Subject: Bench robot for inserting electrode threads

Hello,

We are a university neurotechnology institute. We make brain electrodes as thin polyimide threads, and lose too many when we insert them by hand. We need a bench robot that takes a thread by its end loop (16 µm wide), carries it and pushes it with a needle into agarose or exposed tissue. Partner laboratories want the same machine: five a year, at about €150,000 each.

It should reach 400 x 400 mm across and 150 mm in height, and insert six threads a minute, up to 7 mm deep. Each must enter within 10 µm of the chosen point on the surface; depth counts from the surface. The needle must reach 400 mm/s. Finding the surface may press on it with 1 mN at most. Insertion force is to be recorded up to 10 g.

Operators must see the tip in depth, the needle from the side, and the field around it. We use 405, 525 and 650 nm and white light, one at a time, with at least 15,000 lux of white at the tip. People work at the specimen from the front and both sides, so no fixed frame may stand there.

Needles break. Changing one must take no tools, and nobody should touch the wire. If power fails, the needle must leave the tissue and the head must not fall.

The robot stands indoors on a bench that we drill to your plan. It may take 1,000 mm of width, moving parts included, and weigh 100 kg. Our cabinet supplies 48 V d.c., 400 W on average, and air at 4 bar. Trials use a 64 mm dish, 15 mm high; please add an M4 fixing point beside it.

We assume the usual instrument maker's shop, with machining, sheet metal, welding and printing, and suppliers for castings, mouldings, extrusions, springs and circuit boards.

Regards,
Head of laboratory

## Design

**A frame that stays behind the specimen**

The brief pulls two ways: a 400 x 400 mm reach, and nothing fixed in front or at the sides. A gantry would be the stiffer frame, but its legs stand where people work. I put the whole frame behind the specimen instead. X lies on the bench, Y slides forward on it, and a column on Y carries Z and the head. The base's front edge is 76 mm behind the needle even at Y's rear stop. The price is overhang: with Y fully forward the tip is 490 mm ahead of the Y base, so sag will change along Y and has to be mapped.

Weight settles the base material. The X base is 812 x 316 x 42 mm with a trough between its rails, about 7.3 million mm³. That is 20 kg in aluminium and 57 kg in steel. I estimate 80 kg for the robot, so a steel base would take it to 117 kg, over the limit. It is 6061 with milled rail seats. Width settles the sockets: a panel on the base's end, with 60 mm of wiring behind it and 120 mm for plugs and cable bends, would bring the swept width to about 1,015 mm. Behind the base it costs hardly any width.

For X and Y I compare ball screws with linear motors. A ball screw warms as it works, and steel grows 11.5 µm per metre and kelvin, so 2 K over 400 mm eats 9 of my 10 µm. I take ironless linear motors with 0.1 µm tape scales, the same coil on both axes. X moves about 50 kg; 110 N gives 2.2 m/s², so 250 mm/s takes 0.11 s. X runs on size 25 profile rails. Y runs on preloaded crossed rollers, with a 410 mm stroke for the 408 mm between buffers.

Z is different. Depth counts from the surface, so Z needs no absolute accuracy, but it must hold a 7 kg head. A 12 x 5 ball screw with a 100 W servo and a brake does this for less than a third linear motor, scale and brake; here the price decides. The brake's 0.32 N m holds 2π x 0.32 / 0.005 = 400 N against 70 N. The servo could carry the head, but would warm the screw all day. A 16 mm air cylinder with a 6 mm rod lifts it: 173 mm² x 0.4 MPa = 69 N. A counterweight would add another 7 kg to X and Y.

**Finding the surface with a millinewton**

The needle's own load cell can't find the surface, because the needle would already be in it. The cannula round the needle must touch first, so it sits on an arm that can give way. A miniature ball slide would drag with far more than 1 mN. I hang the 30 g arm on two leaf springs, 22 x 4 x 0.1 mm, which have no play or friction. Two coil springs carry its weight. Together they give 0.18 N/mm: 0.05 from each leaf and 0.04 from each coil spring.

On springs alone, a Z acceleration of 1 m/s² puts 30 mN on the arm and swings it by 0.17 mm. So a flat coil over a magnet holds it at the null of a displacement sensor, at 12 N/mm, and the swing falls to about 3 µm. The coil's current is then the force reading, less what an accelerometer on the head accounts for. Z makes the last stretch at a steady 1 mm/s and stops at 0.2 mN. The leaves are beryllium copper, since one passes 0.5 mm from that magnet.

**In fast, and out without current**

A 1 mm screw would have to turn at 24,000 rpm for 400 mm/s. A small linear servo, 1.0 N continuous and 2.7 N peak, moves the needle directly on a miniature rail, 8 mm down and 1 mm up into the cannula. At 30 m/s² it reaches 400 mm/s in 2.7 mm.

A return spring draws the needle out when the current fails. It lifts with 0.77 N at the top and 0.99 N at the bottom, against a slide weight of 0.31 N. The worst downward push is 0.99 - 0.31 + 0.95 for acceleration + 0.23 for estimated drag + 0.10 for insertion, or 1.96 N, inside the peak. At the top the spring has 0.46 N left, twice that 0.23 N of drag. This takes a free length of 67 mm; the same coil at 60 mm would leave only 0.30 N there, which is thin.

The needle has a 12 µm point that enters the 16 µm loop and a 24 µm shoulder that drives it. A bent 50 µm wire, the pincher, presses the thread against the cannula on the way. It has its own 2 mm piezo slide and a 6 mm gearmotor.

Both wires run in guide tubes welded to one small plate, the cartridge. Three balls locate it and a magnet holds it; magnets also draw each wire's ferrule into its chuck. A screwed chuck would need a key, and its torque would go through a 10 g load cell.

**Seeing past the needle drive**

A microscope straight above would look at the needle motor. Two cameras stand 15° each side of vertical and lean 5° forward, out of the pincher's plane. A third looks from the right, 34° above horizontal, and a fourth sees the field. The first three have motorised slides for focus.

Six lights stand 88.5 mm from the tip. I estimate 4,000 lux of white from each, with a lens that makes it 3.8 times as bright. The pincher shades one light at the tip, so I count five: 20,000 lux, but only 5,300 without lenses. The LED boards would overheat with all colours on, so the driver runs one colour at a time.

**Making five a year**

At five a year, casting patterns don't pay, and the castings would still need machining. Nearly all structural pieces are milled from 6061 plate, with pocket corners that a cutter can reach. Pairs of dowels, one in a hole and one in a slot, set the main joints. Light bodies and caps are turned. The light brackets meet their lights at compound angles, so they are printed in PA12, as are the wiring covers. The socket panel, chain brackets and Z cover are laser-cut 5052, bent where needed. Rails, motors, sensors, cameras, lenses and chains are bought.

Cables run from the base sockets through three chains, one per axis. The X chain's 48 mm radius is eight times its thickest cable, which is tight, so those cables are ordered as chain cables rated for that radius.

Assembly goes upwards: X base, rails and motor; Y base and table; column; Z stage; head box; then the inserter as one unit on its centre plate. The camera slides are built on the bench and run onto their rails from above. The cartridge goes in near the end and is changed when a needle breaks.

**Against the brief**

- Reach: met, with 436 x 408 x 152 mm between buffers for 400 x 400 x 150 mm. A specimen mount over 100 mm high must not reach more than 118 mm behind the needle, where the table passes.
- 10 µm: not yet met. With Y fully forward the tip is 642 mm ahead of the middle of the X rails, so 16 µrad of yaw uses it all; the cameras must correct for yaw, tilt and sag. The scales are glued to aluminium, which grows 9 µm over 400 mm for each kelvin, so the room's temperature must be steady too. The needle's 24 µm shaft has 18 µm of play each way in the cannula's 60 µm bore, which alone exceeds the 10 µm; the two must be matched more closely.
- Six a minute: to be tested. Full-length moves there and back take 3.4 s, Z 3.2 s, touchdown 1 s, hooking and insertion about 1.5 s: 9.1 s of 10. Settling and the cameras' corrections must fit into the rest, and have still to be timed. The holder that presents the threads is not part of this design, and must stand within reach.
- Depth: met; the needle goes 8.2 mm past the cannula, for 7 mm. Needle speed: met by calculation.
- Touch under 1 mN: to be tested; the 0.2 mN is calculated. At its zero position the needle's point stands 0.2 mm out of the cannula, so it is drawn in by 0.3 mm before touchdown. The loop must stay in place until the needle comes out again, though the pincher lets go before that; this is to be tested too, as is picking the loop up, with 2 µm to spare each side of the point. Force to 10 g: not shown. That is the cell's whole range, but at 30 m/s² each gram hung under it adds 3 g, and the wire's drag counts too; a wider range or a gentler start must be chosen.
- Views: met, though the cartridge hides what lies 0.5 mm or more behind the needle. Light: four colours, one at a time, met, with LEDs ordered at 405, 525 and 650 nm and in white; 20,000 lux to be tested.
- Open front and sides: met. Needle change: met, no tool and no wire handled.
- Power failure: the brake holds the head, met; the needle's return spring has twice the estimated drag left at the top, and is to be tested by cutting the current with the needle down. X and Y have no brakes and are only damped by shorting their coils. How far they coast from 250 mm/s has to be worked out; if it endangers hands or specimen, they need brakes.
- Width: met, about 890 mm of 1,000. Mass: met, 80 kg estimated of 100. Bench: six M8 holes for the base and one M6 for the dish stand; the drilling plan must still place the post's clamping fork.
- Power: 48 V met. The stage motors take it directly. Everything else needs 24, 12 or 5 V, so three isolating converters, for 24 V 3 A, 12 V 1 A and 5 V 2 A, come with the robot and go into the cabinet with the drives. All three stage motors at full continuous load take 408 W and the rest 94 W at most, or about 104 W with converters of 90% efficiency, but the stages accelerate for under 1 s of each 10 s, or 41 W on average. That leaves 255 W for friction and holding, so the 400 W average is met.
- Dish and M4 point: met, on a stand and a post. With Z on its lower buffers the needle clears the dish's floor by only 0.5 mm, less what the buffers give, so the drive's limit is set 1 mm above them. That leaves 151 mm of travel, and 1.5 mm over the floor. The table can pass 3 mm above the post, so fittings must not rise above its top.
- Hands at the specimen: missed. The gap between table and post, and the head coming down, can crush a hand that reaches in. Before release the robot must get safety scanners, with no frame at the open sides, that stop X, Y and Z before a hand gets there. Their price, their place and the stopping time have still to be worked out, and the model lacks them.
- €150,000: not costed; parts and hours must be priced before release. The screw-driven Z, the shared linear motor coil and the absence of tooling serve it.

design.py (build123d, millimetres) builds the pieces and their assembly, and ends with product, the parts list, where each made piece names the folder of its shop programs. Its other words: bodies: what moves as one, the first standing still; joins: how the copies of a body hold; joints: a tree, each at 0 in the pose drawn; stops: copies that meet at the end of a range; couples: gears, screws, belts and cables; springs: their two ends; cables: drawn only; order: each copy with the way it comes from, and how far; show: about six seconds of the product at work; stands: false if it is held, hung or bolted down; mounted: what a wall, door or bench holds; slings: cloth or cord fast to two bodies; yearly: how many are made in a year; spec: the ratings, loads, sizes and flows of such a product; drives: what moves each axis; tools: tool points with their payload; unit: two parts of one bought reducer or screw. Part 1 of 5:

FILE: design.py
"""Neural thread insertion robot: an XYZ stage that carries a needle, a pincher, four cameras and six lights."""

from math import cos, pi, radians, sin, sqrt, tan

from build123d import *


UP, DOWN, FRONT, BACK, LEFT, RIGHT = (0, 0, 1), (0, 0, -1), (0, -1, 0), (0, 1, 0), (-1, 0, 0), (1, 0, 0)
SIDES = (-1, 1)
CUT = Mode.SUBTRACT

# Metric threads: pitch, tap drill, clearance hole, counterbore, cap head, key.
THREAD = {1.6: (0.35, 1.25, 1.8, 3.4, 3, 1.5), 2: (0.4, 1.6, 2.4, 4.3, 3.8, 1.5), 2.2: (0.8, 1.7, 2.6, 4.8, 4.2, 0), 2.5: (0.45, 2.05, 2.9, 5, 4.5, 2),
          3: (0.5, 2.5, 3.4, 6, 5.5, 2.5), 4: (0.7, 3.3, 4.5, 7.5, 7, 3), 5: (0.8, 4.2, 5.5, 9, 8.5, 4), 6: (1, 5, 6.6, 11, 10, 5), 8: (1.25, 6.8, 9, 15, 13, 6)}
PAN_HEAD = {2: (3, 0.6), 2.2: (4.2, 1.7), 6: (12, 4.6)}  # M2: the low head of JCIS 10-70, No. 0 type 1
MGN5_COUNTERBORE = (3.6, 0.8)
DRILL_POINT = 140
LEAD_IN = 0.3
RAIL_PLAY = 0.04
PRESS = 0.02  # a pressed pin's hole is reamed so much under, and a slip fit so much over
SLOT_RUN = 1  # the second dowel of a pair stands in a slot so much longer than wide, which takes 0.5 of error in their pitch
SHEET, BEND_RADIUS = 3.04, 4

X_RANGE, Y_RANGE, Z_RANGE = (-188, 248), (-372, 36), (-148, 4)  # from buffer to buffer; 400 x 400 x 150 lie between the limits
Y_OVERRUN = 2  # from a limit sensor to its buffer
NEEDLE_STROKE, NEEDLE_SHEATH = 8, 1  # down, and up into the cannula
CONTACT_SINK, CONTACT_STROKE = 0.2, 0.5  # the arm floats between its stops: so far down, and so far up
# PINCH: the lift and the turn that press the thread against the cannula's flank, 0.3 above its rim. The hook meets it at 82 degrees; the rest twists the drive tube, which gives 2 mN.
PINCHER_RANGE, PINCH, PINCHER_HOOK = (-0.8, 1.2), (1.1, 85), 0.8
STEREO_TRAVEL, FOCUS_TRAVEL = 8, 4  # each way

# ---- X stage
BASE_L, BASE_W, BASE_H, BASE_X, BASE_Y = 812, 316, 42, 30, 270
TROUGH_L, TROUGH_W, TROUGH_FLOOR = 718, 176, 15
X_RAIL_L, X_RAIL_X, X_RAIL_SPAN, X_RAIL_Z, RAIL_PITCH = 736, 14, 255, 40, 60
X_BLOCK_X, X_CAP_L, NIPPLE_Z = 90, 12, 26
END_BLOCK = (36, 68, 34.5)
END_BLOCK_X, END_BLOCK_Y, END_BLOCK_PITCH = 388, 234, 16
# Profile rails by size: rail width and height, block width, top and length, and the block's holes across and along.
GUIDE = {25: (23, 18, 48, 33, 60, 35, 35), 15: (15, 12.5, 34, 24, 57, 26, 26), 9: (9, 6.5, 20, 10, 29, 15, 10), 7: (7, 4.8, 17, 8, 23, 12, 8), 5: (5, 3.6, 12, 6, 16, 8, 0)}
TRACK_W, TRACK_H, TRACK_PITCH, TRACK_SPINE, TRACK_YOKE, TRACK_MAGNET = 76, 39, 63, 13, 6, 8
X_TRACK_START, X_TRACK_Y, X_TRACK_MODULES, Y_TRACK_MODULES = -318, 215, (8, 3), 9
COIL_L, COIL_BACK, COIL_BRACKET_L, COIL_BRACKET_T, COIL_FOOT = 126, 91, 122, 12, 5
SCALE_L, SCALE_W, SCALE_T, X_SCALE_Y = 460, 8, 0.3, 174
READHEAD, READ_GAP, X_READHEAD_X, Y_READHEAD_Y = (36, 14, 10), 1, 90, 304  # the gap is set with a shim on X, and in the screws' play on Y
BUMPER, BUMPER_Y, BUMPER_Z = (37, 40, 24), 225, 58
BUFFER_D, BUFFER_L = 10, 6
Y_BUFFER_L, Y_BUFFER_STUD, Y_BUFFER_Z = 15, 8, (15, 26)  # a pair takes the table's 0.9 J at full speed in 3.4 mm
PILLAR_D, PILLAR_H, POST_D, POST_H, POST_Y, CROSS_CLAMP_Z, LASER_X = 26, 32, 12.7, 56, 215, 133, -22

# ---- Y stage
Y_FRONT, Y_LENGTH, TABLE_L = 118, 600, 700
Y_BASE_W, Y_BASE_H, Y_FLOOR, Y_CHANNEL = 230, 43, 9, 108
TABLE_W, TABLE_T, TABLE_Z, TABLE_RECESS = 194, 15, 115, 7
ROLLER_RAIL, ROLLER_X, CAGE_L = 15, 81.5, 290
ROLLER_PITCH, ROLLER_HOLE = 50, 0.5 + ROLLER_RAIL - 6  # crossed roller guide size 6: holes 6 from the rail's back, tapped M6 and counterbored for M5
TABLE_RIB, PRELOAD_PITCH, KEY_HOLES = 4, 96, (390, 580)
Y_TRACK_X = 51
Y_TRACK_SETBACK = 8  # behind the Y base's front, clear of the rear lights when Z is down and Y is on its rear buffers
Y_STOP = (17, 20, 33)
Y_READHEAD_W, TRANSIT_LOCK, TRANSIT_LOCK_Y = 36, (16, 30, 24), 310
DUCT, DUCT_Z = (20, 212, 30), 86
TRAY, TRAY_Y, TRAY_TOP, TRAY_TIE_Y = (85, 200, 16), 250, 100, 436
Y_BACK_LIMIT, LIMIT_NOTCH = 240, (5, 18)

# ---- Column and Z stage
COLUMN_Y, COLUMN_W, COLUMN_T, COLUMN_TOP = 192, 198, 25, 400
FOOT_T, FOOT_Y, FOOT_L = 10, 120, 470
RIB_T, RIB_X, RIB_L, RIB_WEB, RIB_LOW = 16, 89, 373, 5, 120
GUSSET, GUSSET_X = (22, 68, 25), 85
Z_BODY_W, Z_BODY_D, Z_BODY_L, Z_BODY_Z, Z_WALL, Z_FLOOR = 138, 56, 370, 166, 8.5, 10
Z_RAIL_X, Z_RAIL_L, Z_BLOCK_SPAN, Z_SCREW_Y, Z_LEAD = 39, 308, 90, 165, 5
CARRIAGE_Z, CARRIAGE_L, CARRIAGE_T, CARRIAGE_FRONT = 425, 150, 20, 124
NUT_BLOCK, FIXED_BORE, FIXED_SEAT, SHIM_T, MOUNT_SPIGOT, RAIL_LEDGE = (42, 32, 40), 26, 18.5, 0.5, 2, (4, 1.5)
LOCKNUT_SPARE = 1  # the ball screw's thread runs on under the upper bearing, so that the locknut clamps the pair
COVER_W, COVER_T, COVER_Y, COVER_Z, COVER_FLAT, COVER_BEND, COVER_SCREW_X = 112, 2.28, 132, 160, 68, 5, 26
CAP_Z = 141
MOTOR_MOUNT, SERVO_W, SERVO_L, SERVO_PILOT, SERVO_CIRCLE = (64, 42, 46), 40, 118, 30, 46
PANEL_X, PANEL_Z, PANEL_T = (-82, 117), (402, 588), 6
SERVO_WAY, GROMMET = (50, 160), (16, 20, 23, 1.5)  # the grommet's bore, groove, rim and the rim's thickness
BOARD, BOARD_CORNER, BOARD_Z, BOARD_HOLES, STANDOFF_H = (96, 60, 1.6), 2, 468, (88, 52), 6
LIGHT_PLUGS, SUPPLY_PLUG = [(13 * k - 32.5, 22) for k in range(6)], (0, -20)  # on the light driver
HOSE_D = 4
STRIP, STRIP_PITCH, STRIP_ROWS, GRIP_ROWS, GRIP_BENDS = (132, 16, 28), 11.5, (20, 8), (20, 40), (24, 17)  # plug strip and cable grip
ROD_HOLE, ROD_NUT_POCKET, ROD_WASHER, ROD_NUT_H = 8.2, (15, 5.6), (6.4, 12, 1.6), 3
CYLINDER_X, CYLINDER_Y, CYLINDER_D, CYLINDER_CLAMP_Z, CYLINDER_CLAMP_H, ROD_BRACKET_Z, ROD_BRACKET_H = -116.5, 125, 17, 390, 21, 325, 11

# ---- Cable chains
LINK, CHAIN_W, CHAIN_H, CHAIN_SIDE, CHAIN_BAR = 33, 79, 25, 5, (15.5, 2.5)
CHAIN_HOLES, NUT_TRAP, NUT_TRAP_Z = 16, (7.1, 10.5), (1.5, 4.7)
# radius, first straight, links, width, and the face of each end that is screwed down (1 outer, -1 inner)
Z_CHAIN, Y_CHAIN, X_CHAIN = (74, 249.5, 23, CHAIN_W, (-1, -1)), (112, 54, 19, CHAIN_W, (1, -1)), (48, 160, 16, 60, (1, 1))
Z_CHAIN_Z, OPEN_LINK, Y_CHAIN_X, Y_CHAIN_Y, X_CHAIN_X, X_CHAIN_Z = 834, 7, 170, 342, 190, 33
SOCKET_PANEL, SOCKET_X, SOCKET_Z, SOCKET_PITCH, SOCKET_STANDOFF = (188, 45, 2.28), -299, 23, (22, 21), 60
SOCKET_THREAD, AIR_THREAD, AIR_SOCKET, SOCKET_TAIL = 15, 12, 10, 12
USB_SOCKETS, CONVERTER = (7, 8), (13, 10)
CAMERA_LEADS = (4.5, 4.5, 5, 5)  # left, right, wide and needle camera
INLET_LEADS = (6, 6, 6, 6, 6, *CAMERA_LEADS, 6, HOSE_D, 6, 4, 4, 3)  # through the inlet's grip, socket by socket
INLET_WALL, INLET_GRIP, INLET_PITCH, INLET_ROW, INLET_BEND, INLET_GLAND_Y = 2, (12, 39, 44), 7, 11, 18, 20
LEAD_SADDLE, TRUNK_SADDLE, SADDLE_T, LUG_T = (12, 6), (40, 13), 1.5, 0.8

# ---- Head
TIP_Z = 208
HEAD_W, HEAD_Z, HEAD_H = 159, 330, 185
BACK_T, WALL_T, FRONT_Y, FRONT_T, CENTRE_T, CENTRE_W, TONGUE_W, TONGUE_L = 12, 11, 34, 10, 9, 76, 35, 83.5
MAST, MAST_FOOT_T = (60, 10, 92), 8
SIDE_PLATE_Y, SIDE_PLATE_Z, SIDE_PLATE_T, SIDE_PAD = (40, 134), (276, 384), 10, 4.5
TRIANGLE_T = 6
SLIDE_X, SLIDE_Y, SLIDE_T, SLIDE_TOP, SLIDE_BLOCKS_Z, SLIDE_RAIL_Z, SLIDE_RAIL_L = 52, 18, 6, 497, (365, 405), 385, 100
LEAD_Y, SHELF_T, SLIDE_NUT_BLOCK_W, SLIDE_NUT_BLOCK_D, SLIDE_NUT_BLOCK_H = 29, 5, 25, 17, 12
# Steppers by frame: length, pilot, hole square, lead screw and its length, rear shaft, nut flange, nut body, nut holes.
STEPPER = {28: (53, 22, 23, 4, 43, 13, 24, 7, 17), 20: (40, 15, 16, 3.5, 55, 12, 17, 6.5, 12)}
STEREO_ANGLE, STEREO_LENS_D, STEREO_CLAMPS, STEREO_MOUNT, LENS_CLAMP_H = 15, 25, (190, 214), 252, 10.5
STEREO_LEAN = 5  # both cameras lean forward, so that they see the tip past the pincher's tube and the cartridge plate
TIE_T, TIE_X, TIE_FRONT = 5, 17, -35
CAMERA_W, STEREO_CAMERA_L, WIDE_CAMERA_L, SCOPE_CAMERA_L, WIDE_Y, WIDE_Z = 29, 41, 40, 32, -45, 497
STEREO_PLUG, WIDE_PLUG = (5, 0), (-5.5, 6.5)
STEREO_SEAMS, WIDE_SEAMS, SCOPE_SEAMS = (11.5,), (5.5, 36), (12, 24)
WINDOW_X, WINDOW_Z = (-24, -15), (11, 23)
# Lights: angle from upright, bearing from +x toward the viewer, and where the collar's ear points (right side).
LIGHTS = {"inner": (25, 58, (1, -0.3, 0)), "outer": (30.5, 0, (0, -1, 0)), "rear": (48.5, -67, (-1, 0, 0))}
LIGHT_REACH, LIGHT_D, LIGHT_L, LIGHT_WINDOW, LIGHT_THREAD, NECK_D, NECK_L, CAP_T, CAP_THREAD_L = 88.5, 24, 24, 10, 21, 16, 9, 2, 7
STRUT, BRACKET_FOOT = 10, 10  # of the printed brackets
LIGHT_GROOVES, LIGHT_GROOVE_W = (4, 7.5, 11, 14.5), 0.9
LED_BOARD_D, LENS_SEAT, CAP_RECESS, GLAND_THREAD = 18, (14.1, 1.5, 5), (14, 3), 8
LIGHT_LENS = (7, 1.5, 7.75)  # radius, rim and radius of curvature
SCOPE_RISE, SCOPE_BEARING, SCOPE_REACH, SCOPE_MOUNT, SCOPE_CLAMP = 34, 33, 70, 183, (135, 155)
FOCUS_BASE_X, FOCUS_BASE_T, FOCUS_RAIL_Y, FOCUS_BLOCK_Z, FOCUS_SCREW_Y, FOCUS_NUT_Z, FOCUS_MOTOR_Z = 18, 6, 26, 172, 41, 181, 215
FOCUS_COUPLING = (14, -20, -8)
NEEDLE_MOTOR, NEEDLE_MOTOR_Z, NEEDLE_ROD_D, NEEDLE_ROD_Z = (8, 12.5, 30), 304, 4, (297.5, 375)
NEEDLE_BLOCK_Z, ROD_CLAMP_Z = 385.5, NEEDLE_ROD_Z[1]
# Return spring: wire, outside diameter, active coils, free and fitted length. It lifts the slide's 0.31 N and twice its friction with 0.77 N at the top, and has 0.99 N at the bottom.
RETURN_SPRING, RETURN_Y, RETURN_ROD_L, RETURN_ROD_SEAT = (0.25, 3.2, 55, 67, 34), 13, 45, 5
LOAD_CELL, LOAD_CELL_Z, CELL_LEAD_Z, CHUCK_D, CHUCK_L = (6.7, 16.5, 19), 269.5, 15.5, 5, 8
FERRULE_D, FERRULE_L, CROSS_PIN, SIGHT_HOLE_D, SIGHT_HOLES = 1.5, 5, (0.45, 4.3), 0.8, (-6.7, -4.8)
FERRULE_SEAT, STUD, CELL_THREAD, ROD_COUPLING_TAP, PINCHER_CHUCK_L = (1.55, 5), (4.3, 1.3), 5, 4.5, 10
CHUCK_MAGNET_L, CHUCK_THREAD_L, CHUCK_SLOT, CHUCK_VEE = 1, 2.5, (0.5, 1), 1.7
CARTRIDGE, CARTRIDGE_Z, CARTRIDGE_HOLES, TUBE_D, TUBE_BORE = (13, 0.61, 20), 231, 2.6, 0.3, 0.17
TUBE_L, WELD_D, WELD_SPOTS = 25, 0.35, (4.8, 9, 14.5, 21)
# Each guide tube's mouth is swaged into a waist of its drive tube, whose shoulders keep the wire in the cartridge and draw it off its magnet (0.4 N, 75 MPa).
KEEPER, WAIST_D, KEEPER_SPARE, PARKING_BAND = (0.125, 0.6), 0.11, 0.1, (0.13, 0.5)
CARTRIDGE_HOLE, CARTRIDGE_HOLE_Z, DIMPLE_D, DIMPLE_AT = 1, -1.6, 1.1, (3.6, -3.9)
# The cartridge lies on three balls: one in its right hole, one in a groove behind its tip, one under its left wing. A magnet between them pulls with 2 N.
# Its gap keeps 0.1 when the magnet is 0.1 thick over size, its glue 0.05 and the balls 0.05 low.
SEAT_BALL, GROOVE_BALL_Z, FLAT_BALL_AT, SEAT_GROOVE, SEAT_GAP = 1.5, -17, (-4.3, -1.8), (4.5, 0.3), 0.1
SEAT_MAGNET, SEAT_MAGNET_AT, MAGNET_GAP = (4, 3), (-0.3, -6), 0.3
PINCHER_ANGLE, PINCHER_OFFSET, PINCHER_CHUCK, PINCHER_MOTOR, PIEZO = 5, 0.65, 85, 97, 116
ARM_W, ARM_CHANNEL, ARM_BACK, NOSE_WASHER = 13, 7.8, 20, (2.2, 6, 0.5)
BOSS_D, BOSS_L, LOWER_BOSS, UPPER_BOSS, GUIDE_ROD_Y, SLIDER_Z, SLIDER_H = 10, 18, (12.5, 251.5), (9.5, 299), 13, 264, 14
SENSOR_X, SENSOR_Y, SENSOR_Z, SENSOR_D, SENSOR_L, SENSOR_TAB_Z = 15.5, 4.25, 326, 12, 31, 287
GUIDE_ROD_L, GUIDE_ROD_SEAT, GUIDE_ROD_THREAD, SLIDER_BORE, CORE_THREAD, TUBE_END = 27, 2.6, 6, 2.6, 4, 1.2
TONGUE_SOCKET, TONGUE_SOCKET_AT, LEAD_HOLE = (12, 12, 6), (11.5, 283), 2.6
HOOK_D, HOOK_AT, HOOK_SEAT, HOOK_DROP, HOOK_RADIUS, HOOK_ANGLE, HOOK_TIP = 0.5, (-6.6, 6.5), 3, 8, 6, 60, 1.5
# The arm hangs on two leaves, free length, width and thickness: a parallelogram without play or friction, 0.18 N a mm with the relief springs.
# They are of beryllium copper, which the damping magnet does not pull.
LEAF, LEAF_END, LEAF_Y, LEAF_Z, LEAF_CLAMP_T, DAMPER, DAMPER_AT = (22, 4, 0.1), 6, 22.5, (262, 290), 1.21, (10, 4), (10, 267)
# It works as a force balance. A coil in its back lies over the damping magnet's rim and holds it at the contact sensor's null: 0.9 N an ampere, 12 N a mm at 100 Hz,
# so it stays within 3 micrometres while Z moves at 1 m/s2. The coil's force, less the arm's mass times what the head's accelerometer reads, is the force on the tip.
# Z comes down the last stretch at a steady 1 mm a second and stops at 0.2 mN, six times the noise, when the cannula has dented the surface by about 0.1 mm.
ARM_COIL, ARM_COIL_AT = (10, 4, 1.5), (DAMPER_AT[0], DAMPER_AT[1] + DAMPER[0] / 2)  # across, eye and thickness
WING_NOTCH_X, WING_NOTCH_Z = (ARM_W / 2, LEAF[0] / 2), (260, 265.5)  # ends the fillet under the arm's wing on a blunt edge
ACCELEROMETER, ACCELEROMETER_Z = (22, 14, 9), 405
# The load cell's lead runs straight back through a notch in the arm and a slot in the tongue, 2 mm clear over the whole stroke, and in a free bow of 12 mm radius up to its clip.
LEAD_NOTCH_Z, LEAD_SLOT_W, LEAD_SLOT_Z, LEAD_D, LEAD_CLIP_AT, LEAD_CLIP_RISE = 273.5, 7, (272, 291), 1.5, (44, 342), 2.5
# Relief springs: wire, outside diameter, active coils, free and fitted length. The two carry the arm's 0.3 N; each nut under them trims it by 16 mN a turn.
RELIEF_SPRING, TRIM_NUT_H, ROD_SEAT_Z = (0.18, 3, 10, 7.1, 3.5), 1, 258.5
STOP_PIN_D, DOWEL_D = 2.5, 3
HOME_SWITCH, HOME_GAP, HOME_Z, FOCUS_HOME_Z = (9, 14, 6), 1.2, 480, 13.5

# ---- On the bench
DISH_X, DISH_Y, DISH_D, DISH_H, DISH_WALL = -40, -7, 64, 15, 1.5
STAND_D, STAND_H, STAND_TAP = 50, 50, 12
SQUARE_POST_X, SQUARE_POST_W, SQUARE_POST_H, POST_FOOT_D, POST_FOOT_H = -165.5, 18, 30, 28, 67

# ---- Sizes that follow from these
Y_BASE_Z, BASE_BACK = X_RAIL_Z + GUIDE[25][3], BASE_Y + BASE_W / 2
Y_MID, TABLE_MID, TABLE_TOP = Y_FRONT + Y_LENGTH / 2, Y_FRONT + TABLE_L / 2, TABLE_Z + TABLE_T
Y_OFFSET, Y_HALF_STROKE = -sum(Y_RANGE) / 2, (Y_RANGE[1] - Y_RANGE[0]) / 2  # the table stands Y_OFFSET behind mid travel
Y_COIL_Y, Y_FRONT_LIMIT = Y_MID + Y_OFFSET, Y_FRONT + TABLE_L + Y_RANGE[0] + Y_OVERRUN
FOOT_TOP, Z_FLOOR_Y, Z_TOP = TABLE_TOP + FOOT_T, COLUMN_Y - Z_FLOOR, Z_BODY_Z + Z_BODY_L
Z_INSIDE, CARRIAGE_Y, COVER_BACK = Z_BODY_W - 2 * Z_WALL, Z_FLOOR_Y - GUIDE[15][3], COVER_Y + COVER_T
LOWER_STOP = CARRIAGE_Z - CARRIAGE_L / 2 + Z_RANGE[0] - BUFFER_L
UPPER_STOP = CARRIAGE_Z + CARRIAGE_L / 2 + Z_RANGE[1] + BUFFER_L
HEAD_TOP, WALL_X, CENTRE_Y = HEAD_Z + HEAD_H, (HEAD_W - WALL_T) / 2, FRONT_Y - CENTRE_T
WALL_Y = (FRONT_Y + FRONT_T, CARRIAGE_FRONT - BACK_T)
SIDE_PLATE_X = -HEAD_W / 2 - SIDE_PAD - SIDE_PLATE_T
Z_CHAIN_Y = COLUMN_Y + PANEL_T + CHAIN_H / 2 - Z_CHAIN[0]
MAST_Y = Z_CHAIN_Y - Z_CHAIN[0] + CHAIN_H / 2
Y_CHAIN_Z, X_CHAIN_Y = TRAY_TOP + CHAIN_H / 2 + Y_CHAIN[0], BASE_BACK + CHAIN_H / 2 + X_CHAIN[0]
SEAT_Y, TUBE_TOP, NEEDLE_RAIL_GRIP = TUBE_D / 2 + CARTRIDGE[1], TUBE_END + TUBE_L, GUIDE[5][1] - MGN5_COUNTERBORE[1]
SLIDER_BACK, LEAF_X, LEAF_MID = ARM_BACK - 0.5, (LEAF[0] + LEAF_END) / 2, sum(LEAF_Z) / 2
BALL_SINK = sqrt(SEAT_BALL ** 2 - CARTRIDGE_HOLE ** 2) / 2  # from the plate's back to the centre of a ball in its hole or groove


# ======================================================================== Modelling aids
def frame(origin, z=UP, x=None):
    """A place with its z axis along z, and its x axis as near to x as can be."""
    z = Vector(z).normalized()
    x = Vector(x or (RIGHT if abs(z.X) < 0.9 else BACK))
    return Plane(Vector(origin), x_dir=x - z * x.dot(z), z_dir=z).location


def point(at, *p):
    return tuple((at * Pos(*p)).position)


def way(at, v=UP):
    return tuple((at * Pos(*v)).position - at.position)


def ray(from_upright, bearing, side=1):
    a, b = radians(from_upright), radians(bearing)
    return Vector(side * sin(a) * cos(b), -sin(a) * sin(b), cos(a))


def mid(size, centre=0):
    return centre - size / 2, centre + size / 2


def row(count, pitch, centre=0):
    return [centre + (k - (count - 1) / 2) * pitch for k in range(count)]


def sketch_plane(along, level):
    """Outlines are drawn in (x, y) along z, in (x, z) along y, and in (y, z) along x."""
    plane, axis = {"z": (Plane.XY, UP), "y": (Plane.XZ, BACK), "x": (Plane.YZ, RIGHT)}[along]
    return Plane(Vector(axis) * level, x_dir=plane.x_dir, z_dir=plane.z_dir), axis


def prism(outline, span, along="z", mode=Mode.ADD, at=Location()):
    """Extrudes an outline of corners (u, v) or (u, v, radius) over span."""
    plane, axis = sketch_plane(along, min(span))
    with BuildSketch(plane) as sketch:
        Polygon(*[c[:2] for c in outline], align=None)
        for u, v, r in (c for c in outline if len(c) > 2 and c[2]):
            fillet(sketch.vertices().sort_by_distance((u, v, 0))[0], r)
    extrude(sketch.sketch.moved(at), amount=abs(span[1] - span[0]), dir=Vector(way(at, axis)), mode=mode)


def block(x, y, z, r=0, along="z", mode=Mode.ADD, at=Location()):
    """A block between the given limits, with corners of radius r as seen along one axis."""
    u, v, span = {"z": (x, y, z), "y": (x, z, y), "x": (y, z, x)}[along]
    prism([(u[0], v[0], r), (u[1], v[0], r), (u[1], v[1], r), (u[0], v[1], r)], span, along, mode, at)


def rod(d, span, centre=(0, 0), along="z", mode=Mode.ADD, at=Location(), sides=0):
    """A cylinder, or with sides a polygon d across its flats."""
    plane, axis = sketch_plane(along, min(span))
    with BuildSketch(plane) as sketch:
        with Locations(centre):
            RegularPolygon(d / 2, sides, major_radius=False) if sides else Circle(d / 2)
    extrude(sketch.sketch.moved(at), amount=abs(span[1] - span[0]), dir=Vector(way(at, axis)), mode=mode)


def half_section(outline):
    with BuildSketch(Plane.XZ) as sketch:
        Polygon(*[(d / 2, z) for d, z in outline], align=None)
    return sketch.sketch


def turned(outline, mode=Mode.ADD, at=Location()):
    """Revolves an outline of (diameter, z) about z."""
    revolve(half_section(outline).moved(at), Axis(at.position, way(at)), mode=mode)


def shaft(start, *steps, mode=Mode.ADD, at=Location()):
    """A stepped shaft from z = start; each step is (diameter, z at its end)."""
    levels = [start, *(z for _, z in steps)]
    turned([(0, start), *(p for (d, z), before in zip(steps, levels) for p in ((d, before), (d, z))), (0, levels[-1])], mode, at)


def strut(a, b, width, height):
    """A bar with rounded edges from point a to point b."""
    run = Vector(b) - Vector(a)
    block(mid(height), mid(width), (0, run.length), 1.5, at=frame(a, run, UP))


def cut_holes(places, outline):
    """Cuts a revolved hole at each place; z runs out of the hole."""
    tool = Solid.revolve(half_section(outline).face(), 360, Axis.Z)
    add([tool.moved(p) for p in places], mode=CUT)


def drill_end(d, z):
    return [(d, z), (0, z - d / 2 / tan(radians(DRILL_POINT / 2)))]


def tapped_hole(d, top, depth, through=False):
    pitch, core = THREAD[d][:2]
    end = top - depth
    return [(0, top), (d, top), (d, end), *([(0, end)] if through else [(core, end), *drill_end(core, end - 2 * pitch)])]


def reamed_end(d, depth):
    pilot = round(d - 0.2, 1)
    return [(d, -depth), (pilot, -depth), *drill_end(pilot, -depth - 1)]


def pin_hole(d, depth, through=False, jig=False):
    """A reamed hole with its lead-in; on the drill press the reamer goes down to the drill's point."""
    end = [(d, -depth), (0, -depth)] if through else [(d, -depth - 0.5), (0, -depth - 0.5 - d / 2 / tan(radians(59)))] if jig else reamed_end(d, depth)
    return [(0, 0), (d + 2 * LEAD_IN, 0), (d, -LEAD_IN), *end]


def bore(d, top, depth):
    """A bearing seat or pilot along z with its lead-in, as an outline for turned()."""
    way_in = 1 if depth > 0 else -1
    return [(0, top), (d + 1, top), (d, top - 0.5 * way_in), (d, top - depth), (0, top - depth)]


def within(at, places):
    return [at.inverse() * p for p in places]


def thread(d, start, end, male=False, pitch=None):
    return {"male": male, "d": d, "pitch": pitch or THREAD[d][0], "from": list(start), "to": list(end)}


class Screws:
    """A pattern of screws: their heads bear at seats (given in each of frames), face out, and clamp grip mm."""

    patterns = []

    def __init__(self, d, length, grip, frames, seats, out, body, sunk=0, kind="ISO4762", locked=False, counterbore=None):
        self.d, self.length, self.grip, self.sunk, self.kind, self.counterbore = d, length, grip, sunk, kind, counterbore or THREAD[d][3]
        frames = frames if isinstance(frames, list) else [frames]
        self.bodies = body if isinstance(body, list) else [body] * len(frames)
        self.groups = [[f * frame(s, out) for s in (seats[k] if isinstance(seats[0], list) else seats)] for k, f in enumerate(frames)]
        self.places = sum(self.groups, [])
        self.size = f"{'' if kind == 'TAPPING' else 'M'}{d}x{length}"
        self.name = {"ISO4762": "Cap screw", "ISO7380": "Button screw", "ISO7045": "Pan screw", "ISO4026": "Set screw", "TAPPING": "Tapping screw", "JCIS": "Low head screw"}[kind] + " " + self.size
        self.name += ", thread lock" * (locked or kind == "ISO4762" and d == 6 and grip < d)
        first, per = sum(len(s.places) for s in Screws.patterns if s.name == self.name), len(self.groups[0])
        self.names = [[f"{self.name}-{first + k * per + n + 1}" for n in range(per)] for k in range(len(frames))]
        Screws.patterns.append(self)

    @property
    def depth(self):
        return self.length - self.grip + 1.5 * THREAD[self.d][0] + 0.2

    def threads(self, at, k=0, depth=None):
        """The tapped holes that the screws of frame k need in a bought piece standing at at."""
        return [thread(self.d, point(p, 0, 0, -self.grip), point(p, 0, 0, -self.grip - (depth or self.depth))) for p in within(at, self.groups[k])]

    def steps(self, *which):
        return [{"put": self.names[k], "from": way(self.groups[k][0]), "travel": self.length + self.sunk + 2} for k in which or range(len(self.groups))]


def clear(at, *patterns, k=None):
    """Clearance holes and counterbores for screws, in a piece that stands at at."""
    for s in patterns:
        hole, head = THREAD[s.d][2], s.counterbore
        top = [(0, s.sunk), (head, s.sunk), (head, 0)] if s.sunk else [(0, 0)]
        cut_holes(within(at, s.places if k is None else s.groups[k]), [*top, (hole, 0), (hole, -s.grip), (0, -s.grip)])


def tap(at, *patterns, through=0, k=None):
    """Tapped holes for screws: blind, or through so many mm."""
    for s in patterns:
        cut_holes(within(at, s.places if k is None else s.groups[k]), tapped_hole(s.d, -s.grip, through or s.depth, bool(through)))


def make_screw(kind, d, length):
    head, key = THREAD[d][4:]
    tip = [(0, -length), (0.77 * d, -length), (d, -length + 0.12 * d), (d, 0)]
    with BuildPart() as part:
        if kind == "ISO4762":
            turned([*tip, (head, 0), (head, 0.9 * d), (head - 0.17 * d, d), (0, d)])
            rod(key, (0.45 * d, d), mode=CUT, sides=6)
        elif kind == "ISO7380":
            turned([*tip, (1.9 * d, 0), (1.9 * d, 0.08 * d), (1.72 * d, 0.22 * d), (0.95 * d, 0.55 * d), (0, 0.55 * d)])
            rod(0.625 * d, (0.22 * d, d), mode=CUT, sides=6)
        elif kind == "ISO4026":
            turned([*tip, (0, 0)])
            rod(0.45 * d, (-0.39 * length, 0), mode=CUT, sides=6)
        else:
            head, high = PAN_HEAD[d]
            turned([*tip, (head, 0), (head, 0.45 * high), (0.61 * head, high), (0, high)])
            for wide, long in ((0.1, 0.5), (0.5, 0.1)):
                block(mid(wide * head), mid(long * head), (0.4 * high, high), mode=CUT)
    return part.part


def screws(name):
    patterns = [s for s in Screws.patterns if s.name == name]
    screw = make_screw(patterns[0].kind, patterns[0].d, patterns[0].length)
    return [p * screw for s in patterns for p in s.places]


class Dowels:
    """A pattern of dowel pins: they are pressed deep mm into the piece seat at spots (given in each of frames), and stand out toward out."""

    patterns = []

    def __init__(self, d, length, deep, frames, spots, out, body, seat):
        self.d, self.length, self.deep, self.name = d, length, deep, f"Dowel {d}x{length}"
        frames = frames if isinstance(frames, list) else [frames]
        self.bodies, self.seats = (v if isinstance(v, list) else [v] * len(frames) for v in (body, seat))
        self.groups = [[f * frame(s, out) for s in spots] for f in frames]
        self.places = sum(self.groups, [])
        first = sum(len(s.places) for s in Dowels.patterns if s.name == self.name)
        self.names = [[f"{self.name}-{first + k * len(spots) + n + 1}" for n in range(len(spots))] for k in range(len(frames))]
        Dowels.patterns.append(self)

    def steps(self, *which):
        return [{"put": self.names[k], "from": way(self.groups[k][0]), "travel": self.deep + 2} for k in which or range(len(self.groups))]


def pressed(at, pattern, through=0, k=0, jig=False):
    """The tight holes of dowels, in a piece that stands at at: blind, or through so many mm."""
    cut_holes(within(at, pattern.groups[k]), pin_hole(pattern.d - PRESS, through or pattern.deep + 0.3, bool(through), jig))


def hole_and_slot(places, d, depth, through):
    """A slip fit on the first dowel, and on the second a slot that points at the first."""
    cut_holes(places[:1], pin_hole(d + PRESS, depth, through))
    outline = pin_hole(d + PRESS, depth, True)
    flank = [(wide / 2, z) for wide, z in outline[1:-1]]
    for place in places[1:]:
        at = frame(place.position, way(place), tuple(place.position - places[0].position))
        cut_holes([at * Pos(x, 0, 0) for x in mid(SLOT_RUN)], outline)
        prism(flank + [(-y, z) for y, z in reversed(flank)], mid(SLOT_RUN), "x", CUT, at)


def slipped(at, pattern, through=0, k=0):
    """The hole and the slot that slip over dowels."""
    hole_and_slot([p * Rot(180, 0, 0) for p in within(at, pattern.groups[k])], pattern.d, through or pattern.length - pattern.deep + 0.5, bool(through))


def dowels(name):
    patterns = [s for s in Dowels.patterns if s.name == name]
    pin = make_pin(patterns[0].d, patterns[0].length)
    return [p * Pos(0, 0, -s.deep) * pin for s in patterns for p in s.places]


# ======================================================================== Where the pieces stand
TIP = Pos(0, 0, TIP_Z)
base_at = Pos(BASE_X, BASE_Y, 0)
x_rails_at = [Pos(X_RAIL_X, y, X_RAIL_Z) for y in row(2, X_RAIL_SPAN, BASE_Y)]
x_blocks_at = [Pos(s * X_BLOCK_X, y, X_RAIL_Z) for y in row(2, X_RAIL_SPAN, BASE_Y) for s in SIDES]
x_caps_at = [b * Rot(0, 0, turn) * Pos(GUIDE[25][4] / 2, 0, 0) for b in x_blocks_at for turn in (0, 180)]
x_nipples_at = [b * frame((s * (GUIDE[25][4] / 2 + X_CAP_L + 2), 0, NIPPLE_Z), (s, 0, 0)) for b, s in zip(x_blocks_at, SIDES * 2)]
x_tracks_at = [Pos(X_TRACK_START + TRACK_PITCH * (before + count / 2), X_TRACK_Y, TROUGH_FLOOR) for before, count in zip((0, X_TRACK_MODULES[0]), X_TRACK_MODULES)]
x_coil_at = Pos(0, X_TRACK_Y, TROUGH_FLOOR)
x_scale_at = Pos(X_READHEAD_X + sum(X_RANGE) / 2, X_SCALE_Y, BASE_H)
x_readhead_at = Pos(X_READHEAD_X, X_SCALE_Y, BASE_H + READ_GAP)
x_spacer_at = x_readhead_at * Pos(0, 0, READHEAD[2])
post_block_at, end_block_at = (Pos(BASE_X + s * END_BLOCK_X, END_BLOCK_Y, BASE_H) for s in SIDES)
pillar_at = Pos(BASE_X - END_BLOCK_X - 3, POST_Y, BASE_H + END_BLOCK[2])
post_at = pillar_at * Pos(0, 0, PILLAR_H)
cross_clamp_at = Pos(pillar_at.position.X, POST_Y, CROSS_CLAMP_Z)
laser_at = cross_clamp_at * frame((LASER_X, 0, 0), FRONT)
thumb_screws_at = [cross_clamp_at * frame(Vector(v) * POST_D / 2, v) for v in (FRONT, RIGHT)]
socket_panel_at = frame((SOCKET_X, BASE_BACK + SOCKET_STANDOFF, SOCKET_Z), BACK, LEFT)
sockets_at = [socket_panel_at * Pos(x, y, SOCKET_PANEL[2]) for x in row(8, SOCKET_PITCH[0]) for y in mid(SOCKET_PITCH[1])]
standoffs_at = [socket_panel_at * Pos(x, 0, -SOCKET_STANDOFF) for x in row(3, 3 * SOCKET_PITCH[0])]
inlet_at = Pos(SOCKET_X, BASE_BACK, SOCKET_Z)
inlet_grip_at, inlet_gland_at = inlet_at * Pos(SOCKET_PANEL[0] / 2, 0, 0), inlet_at * frame((-SOCKET_PANEL[0] / 2, INLET_GLAND_Y, SOCKET_PITCH[1] / 2), LEFT)
# Each cable's y and z in the grip: those of the nearest sockets lie next to the panel.
INLET_LANES = [(SOCKET_STANDOFF - SOCKET_TAIL - INLET_BEND - INLET_PITCH * (k // 4), mid(INLET_PITCH, SIDES[k % 2] * INLET_ROW)[k // 2 % 2]) for k in range(len(INLET_LEADS))]

y_base_at, table_at = Pos(0, Y_FRONT, Y_BASE_Z), Pos(0, Y_FRONT, TABLE_Z)
y_track_at = Pos(Y_TRACK_X, Y_FRONT + Y_TRACK_SETBACK + Y_TRACK_MODULES * TRACK_PITCH / 2, Y_BASE_Z + Y_FLOOR) * Rot(0, 0, 90)
y_coil_at = Pos(Y_TRACK_X, Y_COIL_Y, Y_BASE_Z + Y_FLOOR) * Rot(0, 0, 90)
fixed_rails_at = [frame((s * ROLLER_X, Y_MID, TABLE_Z - ROLLER_RAIL - 1), UP, (s, 0, 0)) for s in SIDES]
moving_rails_at = [frame((s * ROLLER_X, TABLE_MID, TABLE_Z - ROLLER_RAIL), UP, (s, 0, 0)) for s in SIDES]
Y_STOP_X, Y_STOP_REACH = Y_TRACK_X - COIL_BACK - COIL_BRACKET_T / 2, Y_HALF_STROKE + COIL_BRACKET_L / 2 + Y_BUFFER_L
y_stops_at = [Pos(Y_STOP_X + 1.5, Y_MID + s * (Y_STOP_REACH + Y_STOP[1] / 2), Y_BASE_Z + Y_FLOOR) for s in SIDES]
y_buffers_at = [frame((Y_STOP_X, Y_MID + s * Y_STOP_REACH, Y_BASE_Z + Y_FLOOR + z), (0, -s, 0)) for s in SIDES for z in Y_BUFFER_Z]
bumpers_at = [frame((s * Y_BASE_W / 2, BUMPER_Y, BUMPER_Z), UP, (s, 0, 0)) for s in SIDES]
duct_at, tray_at = Pos(-Y_BASE_W / 2, Y_FRONT, DUCT_Z), Pos(Y_BASE_W / 2, TRAY_Y, TRAY_TOP)
y_scale_at = frame((-TABLE_W / 2, Y_READHEAD_Y + Y_OFFSET, TABLE_Z + 7), LEFT, BACK)
y_readhead_at = Pos(-TABLE_W / 2 - READ_GAP - READHEAD[1] / 2, Y_READHEAD_Y, Y_BASE_Z + Y_BASE_H) * Rot(0, 0, 90)
transit_lock_at = Pos((Y_BASE_W - TRANSIT_LOCK[0]) / 2, TRANSIT_LOCK_Y, Y_BASE_Z + Y_BASE_H)
y_limits_at = [Pos(-TABLE_W / 2 - 9, y, Y_BASE_Z + Y_BASE_H) for y in (Y_BACK_LIMIT, Y_FRONT_LIMIT)]  # they see the table's notch and its rear end
lead_saddles_at = [*(frame((x, y, Y_BASE_Z), DOWN) for x, y in ((78, 270), (-25, 358), (-25, 480))), frame((-Y_BASE_W / 2, 510, 100), LEFT, UP)]
trunk_saddle_at = frame((70, 606, Y_BASE_Z), DOWN, BACK)

foot_at, upright_at = Pos(0, FOOT_Y, TABLE_TOP), Pos(0, COLUMN_Y, FOOT_TOP)
ribs_at = [Pos(s * RIB_X, COLUMN_Y + COLUMN_T, FOOT_TOP) for s in SIDES]
gussets_at = [Pos(s * GUSSET_X, COLUMN_Y, FOOT_TOP) for s in SIDES]
z_body_at = Pos(0, COLUMN_Y, Z_BODY_Z)
z_rails_at = [frame((s * Z_RAIL_X, Z_FLOOR_Y, (LOWER_STOP + UPPER_STOP) / 2), FRONT, UP) for s in SIDES]
z_blocks_at = [frame((s * Z_RAIL_X, Z_FLOOR_Y, z), FRONT, UP) for s in SIDES for z in row(2, Z_BLOCK_SPAN, CARRIAGE_Z)]
lower_block_at, upper_block_at, nut_block_at = (Pos(0, Z_SCREW_Y, z) for z in (LOWER_STOP, Z_TOP, CARRIAGE_Z + NUT_BLOCK[2] / 2))
fixed_bearings_at = [upper_block_at * Pos(0, 0, z - FIXED_SEAT) for z in (0, 8)]
floating_bearing_at = lower_block_at * Pos(0, 0, -7)
z_coupling_at, servo_at = upper_block_at * Pos(0, 0, 9), upper_block_at * Pos(0, 0, MOTOR_MOUNT[2])
z_buffers_at = [frame((s * Z_RAIL_X, CARRIAGE_Y - CARRIAGE_T / 2, z), v) for z, v in ((LOWER_STOP, UP), (UPPER_STOP, DOWN)) for s in SIDES]
carriage_at = Pos(0, CARRIAGE_Y, CARRIAGE_Z)
cover_at, cap_at = frame((0, COVER_Y, COVER_Z), BACK, LEFT), Pos(0, COLUMN_Y, Z_BODY_Z)
panel_at = Pos(0, COLUMN_Y, PANEL_Z[0])
grommet_at = panel_at * frame((SERVO_WAY[0], 0, SERVO_WAY[1]), BACK)
board_box_at = frame((0, COLUMN_Y + PANEL_T, BOARD_Z), BACK, LEFT)
board_at, plug_strip_at = board_box_at * Pos(0, 0, STANDOFF_H), board_box_at * Pos(0, 52, 0)
cable_grip_at, TRUNK_LANES = board_box_at * Pos(0, -51, 0), row(5, 9.5, -9.5)
board_holes = [(x, y) for x in mid(BOARD_HOLES[0]) for y in mid(BOARD_HOLES[1])]
spacers_at = [board_box_at * Pos(x, y, 0) for x, y in board_holes]
cylinder_at, rod_bracket_at = Pos(CYLINDER_X, CYLINDER_Y, CYLINDER_CLAMP_Z), Pos(CYLINDER_X, CYLINDER_Y, ROD_BRACKET_Z)
fittings_at = [cylinder_at * frame((0, 0, 210), UP, (-0.3, -1, 0)), cylinder_at * frame((0, 9.5, -10), BACK, RIGHT)]
rod_washers_at = [rod_bracket_at * Pos(0, 0, z) for z in (ROD_NUT_POCKET[1] - ROD_WASHER[2], ROD_BRACKET_H)]
rod_nuts_at = [p * Pos(0, 0, z) for p, z in zip(rod_washers_at, (-ROD_NUT_H, ROD_WASHER[2]))]

z_chain_at = Pos(0, Z_CHAIN_Y, Z_CHAIN_Z)
y_chain_at = frame((Y_CHAIN_X, Y_CHAIN_Y, Y_CHAIN_Z), FRONT, RIGHT)
x_chain_at = frame((X_CHAIN_X, X_CHAIN_Y, X_CHAIN_Z), RIGHT, UP)


def on_chain(chain, s):
    """The place s mm along a chain from its first end: z along the chain, y toward the middle of the loop."""
    radius, first = chain[:2]
    if s <= first:
        return Pos(0, -radius, s - first)
    turn = min((s - first) / radius, pi)
    return Rot(-turn * 180 / pi, 0, 0) * Pos(0, -radius, s - first - turn * radius)


def chain_end(chain, end):
    """The outside of an end link's mounting plate, with z pointing into the chain and x across it."""
    face = chain[4][end]
    return on_chain(chain, LINK * (chain[2] - 0.5 if end else 0.5)) * frame((0, -face * CHAIN_H / 2, 0), (0, face, 0), RIGHT)


chain_bracket_at = frame((RIB_X + RIB_T / 2 + SHEET, (y_chain_at * chain_end(Y_CHAIN, 1)).position.Y, Y_CHAIN_Z + Y_CHAIN[0] - CHAIN_H / 2), DOWN, LEFT)
hanger_at = frame(((x_chain_at * chain_end(X_CHAIN, 0)).position.X, X_CHAIN_Y + X_CHAIN[0] + CHAIN_H / 2 + SHEET, Y_BASE_Z), DOWN, FRONT)

back_plate_at, front_plate_at, centre_at = Pos(0, CARRIAGE_FRONT, HEAD_Z), Pos(0, FRONT_Y, HEAD_Z), Pos(0, CENTRE_Y, HEAD_Z)
walls_at = [Pos(s * WALL_X, WALL_Y[0], HEAD_Z) for s in SIDES]
mast_foot_at, mast_at = Pos(0, MAST_Y, HEAD_TOP), Pos(0, MAST_Y, HEAD_TOP + MAST_FOOT_T)

side_plate_at = Pos(SIDE_PLATE_X, SIDE_PLATE_Y[0], SIDE_PLATE_Z[0])
triangle_at = side_plate_at * Pos(SIDE_PLATE_T, 0, 0)
slide_rails_at = [frame((s * SLIDE_X, FRONT_Y, SLIDE_RAIL_Z), FRONT, UP) for s in SIDES]
slide_blocks_at = [frame((s * SLIDE_X, FRONT_Y, z), FRONT, UP) for s in SIDES for z in SLIDE_BLOCKS_Z]
slides_at = [Pos(s * SLIDE_X, SLIDE_Y, HEAD_Z) for s in SIDES]
slide_nuts_at = [Pos(s * SLIDE_X, LEAD_Y, SLIDE_TOP) for s in SIDES]
shelves_at = [Pos(s * SLIDE_X, LEAD_Y, HEAD_TOP) for s in SIDES]
steppers_at = [p * Pos(0, 0, SHELF_T) for p in shelves_at]
home_switches_at = [frame((s * (SLIDE_X + SLIDE_NUT_BLOCK_W / 2 + HOME_GAP + HOME_SWITCH[0] / 2), FRONT_Y, HOME_Z), FRONT, (s, 0, 0)) for s in SIDES]  # each sees its nut block 3 mm before the lower stop
stereo_planes_at = [frame(TIP.position, ray(STEREO_ANGLE, 0, s), RIGHT) for s in SIDES]
stereo_at = [f * Rot(STEREO_LEAN, 0, 0) for f in stereo_planes_at]
lens_clamps_at = [f * frame((0, 0, r), (0, 0, s), (s, 0, 0)) for f, s in zip(stereo_at, SIDES) for r in STEREO_CLAMPS]  # x points outward
ties_at = [f * Pos(-s * (TIE_X + TIE_T / 2), 0, sum(STEREO_CLAMPS) / 2) for f, s in zip(stereo_planes_at, SIDES)]
stereo_cameras_at = [f * Pos(0, 0, STEREO_MOUNT) for f in stereo_at]
wide_at, wide_bracket_at = Pos(0, WIDE_Y, WIDE_Z), Pos(0, CENTRE_Y, HEAD_TOP)
round_plugs_at = [p * Pos(*STEREO_PLUG, STEREO_CAMERA_L) for p in stereo_cameras_at] + [wide_at * Pos(*WIDE_PLUG, WIDE_CAMERA_L)]
boots_at = [p * Pos(0, 0, 17) for p in round_plugs_at]

lights_at = {name: [frame(TIP.position + ray(a, b, s) * LIGHT_REACH, ray(a, b, s), (s * ear[0], ear[1], 0)) for s in SIDES] for name, (a, b, ear) in LIGHTS.items()}
all_lights_at = sum(lights_at.values(), [])
collars_at = {name: [p * Pos(0, 0, LIGHT_L + CAP_T) for p in places] for name, places in lights_at.items()}
front_brackets_at = [Pos(s * 60, FRONT_Y + FRONT_T / 2, HEAD_Z) for s in SIDES]
rear_brackets_at = [Pos(s * 54, CARRIAGE_FRONT - BACK_T / 2, HEAD_Z) for s in SIDES]

scope_at = frame(TIP.position, ray(90 - SCOPE_RISE, -SCOPE_BEARING), (-sin(radians(SCOPE_BEARING)), cos(radians(SCOPE_BEARING)), 0))  # y points upward
scope_mount_at = Pos(HEAD_W / 2, 100, HEAD_Z - 2)
focus_base_at = scope_at * Pos(FOCUS_BASE_X, FOCUS_RAIL_Y, FOCUS_BLOCK_Z)
focus_block_at = focus_base_at * frame((0, 0, 0), LEFT, UP)
focus_carriage_at = focus_base_at * Pos(-GUIDE[7][3], 0, 0)
focus_nut_at, focus_motor_at = (scope_at * Pos(0, FOCUS_SCREW_Y, z) for z in (FOCUS_NUT_Z, FOCUS_MOTOR_Z))
focus_switch_at = focus_base_at * frame((0, GUIDE[7][2] / 2 + HOME_GAP + HOME_SWITCH[0] / 2, FOCUS_HOME_Z), LEFT, BACK)  # sees the block 2 mm before the upper stop
scope_clamp_at, scope_camera_at = scope_at * Pos(0, 0, sum(SCOPE_CLAMP) / 2), scope_at * Pos(0, 0, SCOPE_MOUNT)
usb_plugs_at = [wide_at * Pos(1.5, -7, WIDE_CAMERA_L), scope_camera_at * Pos(-5, 0, SCOPE_CAMERA_L) * Rot(0, 0, 90)]

needle_motor_at = Pos(0, 0, NEEDLE_MOTOR_Z + NEEDLE_MOTOR[2] / 2)
needle_rod_at, rod_clamp_at, load_cell_at = Pos(0, 0, NEEDLE_ROD_Z[0]), Pos(0, 0, ROD_CLAMP_Z), Pos(0, 0, LOAD_CELL_Z)
rod_coupling_at = load_cell_at * Pos(0, 0, LOAD_CELL[2])
needle_rail_at, needle_block_at = (frame((0, CENTRE_Y, z), FRONT, UP) for z in (NEEDLE_BLOCK_Z + (NEEDLE_SHEATH - NEEDLE_STROKE) / 2, NEEDLE_BLOCK_Z))
return_spring_at = Pos(0, RETURN_Y, ROD_CLAMP_Z - RETURN_SPRING[4])
pincher_at = frame((-PINCHER_OFFSET, 0, TIP_Z), ray(PINCHER_ANGLE, 0, -1), RIGHT)
pincher_chuck_at, pincher_motor_at = (pincher_at * Pos(0, 0, s) for s in (PINCHER_CHUCK, PINCHER_MOTOR))
piezo_at, pincher_holder_at = pincher_at * Pos(-3, CENTRE_Y, PIEZO), pincher_at * Pos(0, 0, PIEZO)
arm_at, cartridge_at = Pos(0, SEAT_Y, CARTRIDGE_Z), frame((0, SEAT_Y, CARTRIDGE_Z), FRONT, RIGHT)
chuck_magnets_at = [load_cell_at * Pos(0, 0, FERRULE_SEAT[1] - CHUCK_MAGNET_L - CHUCK_L), pincher_chuck_at * Pos(0, 0, FERRULE_L)]
SEAT_BALLS = [(CARTRIDGE_HOLES / 2, CARTRIDGE_HOLE_Z, -BALL_SINK), (0, GROOVE_BALL_Z, -BALL_SINK), (*FLAT_BALL_AT, -SEAT_BALL / 2)]
seat_balls_at = [cartridge_at * Pos(*p) for p in SEAT_BALLS]
magnet_at = cartridge_at * Pos(*SEAT_MAGNET_AT, -SEAT_MAGNET[1] - MAGNET_GAP)
bridge_at, upper_posts_at = Pos(0, CENTRE_Y, LOWER_BOSS[1]), [Pos(s * UPPER_BOSS[0], CENTRE_Y, UPPER_BOSS[1]) for s in SIDES]
leaves_at = [frame((0, LEAF_Y, z), v) for z, v in zip(LEAF_Z, (DOWN, UP))]
leaf_clamps_at = [p * Pos(s * LEAF_X, 0, LEAF[2]) for p in leaves_at for s in SIDES]
leaf_post_at, damper_at = Pos(-LEAF_X, CENTRE_Y, LEAF_MID), frame((DAMPER_AT[0], CENTRE_Y, DAMPER_AT[1]), BACK)
sliders_at = [Pos(s * LOWER_BOSS[0], GUIDE_ROD_Y, SLIDER_Z) for s in SIDES]
relief_springs_at = [p * Pos(0, 0, -RELIEF_SPRING[4]) for p in sliders_at]
trim_nuts_at = [p * Pos(0, 0, -TRIM_NUT_H) for p in relief_springs_at]
guide_rods_at = [Pos(s * LOWER_BOSS[0], GUIDE_ROD_Y, ROD_SEAT_Z - GUIDE_ROD_SEAT) for s in SIDES]
sensor_at, sensor_holder_at = Pos(SENSOR_X, SENSOR_Y, SENSOR_Z), Pos(SENSOR_X, SENSOR_Y, SENSOR_Z + 15)
core_nut_at = Pos(SENSOR_X, SENSOR_Y, SENSOR_TAB_Z)  # locks the sensor's core upright on its tab
sensor_plug_at = Pos(SENSOR_X, CENTRE_Y, 376)
tongue_socket_at, hook_at = Pos(TONGUE_SOCKET_AT[0], FRONT_Y, TONGUE_SOCKET_AT[1]), arm_at * Pos(*HOOK_AT, 0)
COIL_WAY, LEAD_WAYS = (TONGUE_SOCKET_AT[0] - 3, TONGUE_SOCKET_AT[1]), [(x, sensor_plug_at.position.Z) for x in row(3, 4, SENSOR_X)]  # into the tongue socket and the inserter plug
arm_coil_at = frame((ARM_COIL_AT[0], LEAF_Y + LEAF[1] / 2 - ARM_COIL[2] - 0.1, ARM_COIL_AT[1]), BACK, LEFT)
accelerometer_at, lead_clip_at = (frame((x, WALL_Y[0], z), BACK, LEFT) for x, z in ((SENSOR_X, ACCELEROMETER_Z), LEAD_CLIP_AT))
nose_washer_at = arm_at * frame((7.5, 5, 2), RIGHT)
# Stop pins stand in their plates with z outward; each pair ends one small slide.
stereo_pins_at = [frame((s * (SLIDE_X + 7.5), FRONT_Y, z + e * ((GUIDE[9][4] + DOWEL_D) / 2 + STEREO_TRAVEL)), FRONT) for s in SIDES for z, e in zip(SLIDE_BLOCKS_Z, SIDES)]
needle_pins_at = [frame((4.5, CENTRE_Y, NEEDLE_BLOCK_Z + z), FRONT) for z in (-(GUIDE[5][4] + STOP_PIN_D) / 2 - NEEDLE_STROKE, (GUIDE[5][4] + STOP_PIN_D) / 2 + NEEDLE_SHEATH)]
focus_pins_at = [focus_base_at * frame((0, 6.2, e * ((GUIDE[7][4] + STOP_PIN_D) / 2 + FOCUS_TRAVEL)), LEFT) for e in SIDES]
stop_pins_at = needle_pins_at + focus_pins_at
wall_pins_at = [frame((s * WALL_X, FRONT_Y, 340), FRONT) for s in SIDES]
stand_at, post_foot_at = Pos(DISH_X, DISH_Y, 0), Pos(SQUARE_POST_X, 0, 0)
earth_lugs_at = [frame((-80, BASE_BACK, SOCKET_Z), BACK, RIGHT), frame((78, COLUMN_Y + PANEL_T, 450), BACK, UP), frame((14, FRONT_Y + FRONT_T / 2, HEAD_TOP), UP, (1, 1, 0))]  # base, column, head

# ======================================================================== Screws
BASE, CARRIAGE, TABLE, HEAD, ARM, NEEDLE, FOCUS = "base", "x carriage", "y table", "head", "insertion arm", "needle", "needle camera"
STEREO, PINCHER_SLIDE, PINCHER = ["left camera", "right camera"], "pincher slide", "pincher"
HERE = Location()


def block_seats(size, grip):
    across, along = GUIDE[size][5:]
    return [(x, y, GUIDE[size][3] + grip) for x in sorted(set(mid(along))) for y in mid(across)]


def track_screws(at, modules, body):
    return Screws(4, 40, TRACK_H - 6, at, [(x, TRACK_SPINE / 2, TRACK_H - 6) for x in row(modules, TRACK_PITCH)], UP, body, 6)


def chain_screws(at, chain, end, body, length=8, grip=3, **more):
    return Screws(4, length, grip, at * chain_end(chain, end), [(0, y, 3) for y in mid(CHAIN_HOLES)], UP, body, **more)


def stepper_seats(size, z):
    return [(x, y, z) for x in mid(STEPPER[size][2]) for y in mid(STEPPER[size][2])]


x_rail_screws = Screws(6, 20, 9, x_rails_at, [(x, 0, 9) for x in row(12, RAIL_PITCH)], UP, BASE, 9)
x_track_screws = [track_screws(at, n, BASE) for at, n in zip(x_tracks_at, X_TRACK_MODULES)]
end_block_screws = Screws(6, 40, 27.5, end_block_at, [(0, y, 27.5) for y in row(4, END_BLOCK_PITCH)], UP, BASE, 7)
post_block_screws = Screws(6, 40, 27.5, post_block_at, [(0, y, 27.5) for y in row(4, END_BLOCK_PITCH)[2:]], UP, BASE, 7)
laser_screw = Screws(4, 4, 0, cross_clamp_at, [(LASER_X, 0, 10)], UP, BASE, kind="ISO4026")
socket_panel_screws = Screws(4, 10, SOCKET_PANEL[2], [p * Pos(0, 0, SOCKET_STANDOFF) for p in standoffs_at], [(0, 0, SOCKET_PANEL[2])], UP, BASE, kind="ISO7380")
socket_cover_screws = Screws(4, 10, INLET_WALL, inlet_at, [(x, INLET_WALL, 0) for x in mid(4 * SOCKET_PITCH[0])], BACK, BASE, kind="ISO7380")
inlet_grip_screws = Screws(3, 10, 3, inlet_grip_at, [(INLET_GRIP[0] + x, 3, 0) for x in (6, 17)], BACK, BASE)
earth_screws = Screws(4, 8, LUG_T, earth_lugs_at, [(0, 0, LUG_T)], UP, [BASE, TABLE, HEAD], kind="ISO7380")
x_cap_screws = Screws(3, 16, 12, x_caps_at, [(12, y, 21) for y in mid(34)], RIGHT, CARRIAGE, 2, "ISO7380")
x_block_screws = Screws(6, 20, 12, x_blocks_at, block_seats(25, 12), UP, CARRIAGE, Y_BASE_H - 12)
coil_screws = Screws(4, 16, 7.5, [x_coil_at, y_coil_at], [(x, COIL_BACK + 7.5, TRACK_H / 2) for x in mid(80)], BACK, [CARRIAGE, TABLE], 4.5)
x_bracket_screws = Screws(4, 12, 4.5, x_coil_at, [(x, COIL_BACK + COIL_BRACKET_T / 2, Y_BASE_Z + 4.5 - TROUGH_FLOOR) for x in mid(50)], UP, CARRIAGE, 4.5)
x_readhead_screws = Screws(3, 10, 6, x_spacer_at, [(x, 0, 6) for x in mid(26)], UP, CARRIAGE, Y_BASE_Z - x_spacer_at.position.Z - 6)
x_spacer_screws = Screws(4, 20, 12, Pos(X_READHEAD_X, X_SCALE_Y, Y_BASE_Z), [(16, y, 12) for y in (9, 21)], UP, CARRIAGE, Y_BASE_H - 12)
bumper_screws = Screws(4, 16, 8, bumpers_at, [(8, y, 19.5) for y in mid(24)], RIGHT, CARRIAGE, BUMPER[0] - 8)
hanger_screws = Screws(4, 10, SHEET, hanger_at, [(-18, y, SHEET) for y in mid(20)], UP, CARRIAGE, locked=True)
y_track_screws = track_screws(y_track_at, Y_TRACK_MODULES, CARRIAGE)
fixed_rail_screws = Screws(5, 20, 9.5, fixed_rails_at, [(ROLLER_HOLE, y, 9.5) for y in row(Y_LENGTH // ROLLER_PITCH, ROLLER_PITCH)], UP, CARRIAGE, 5.5)
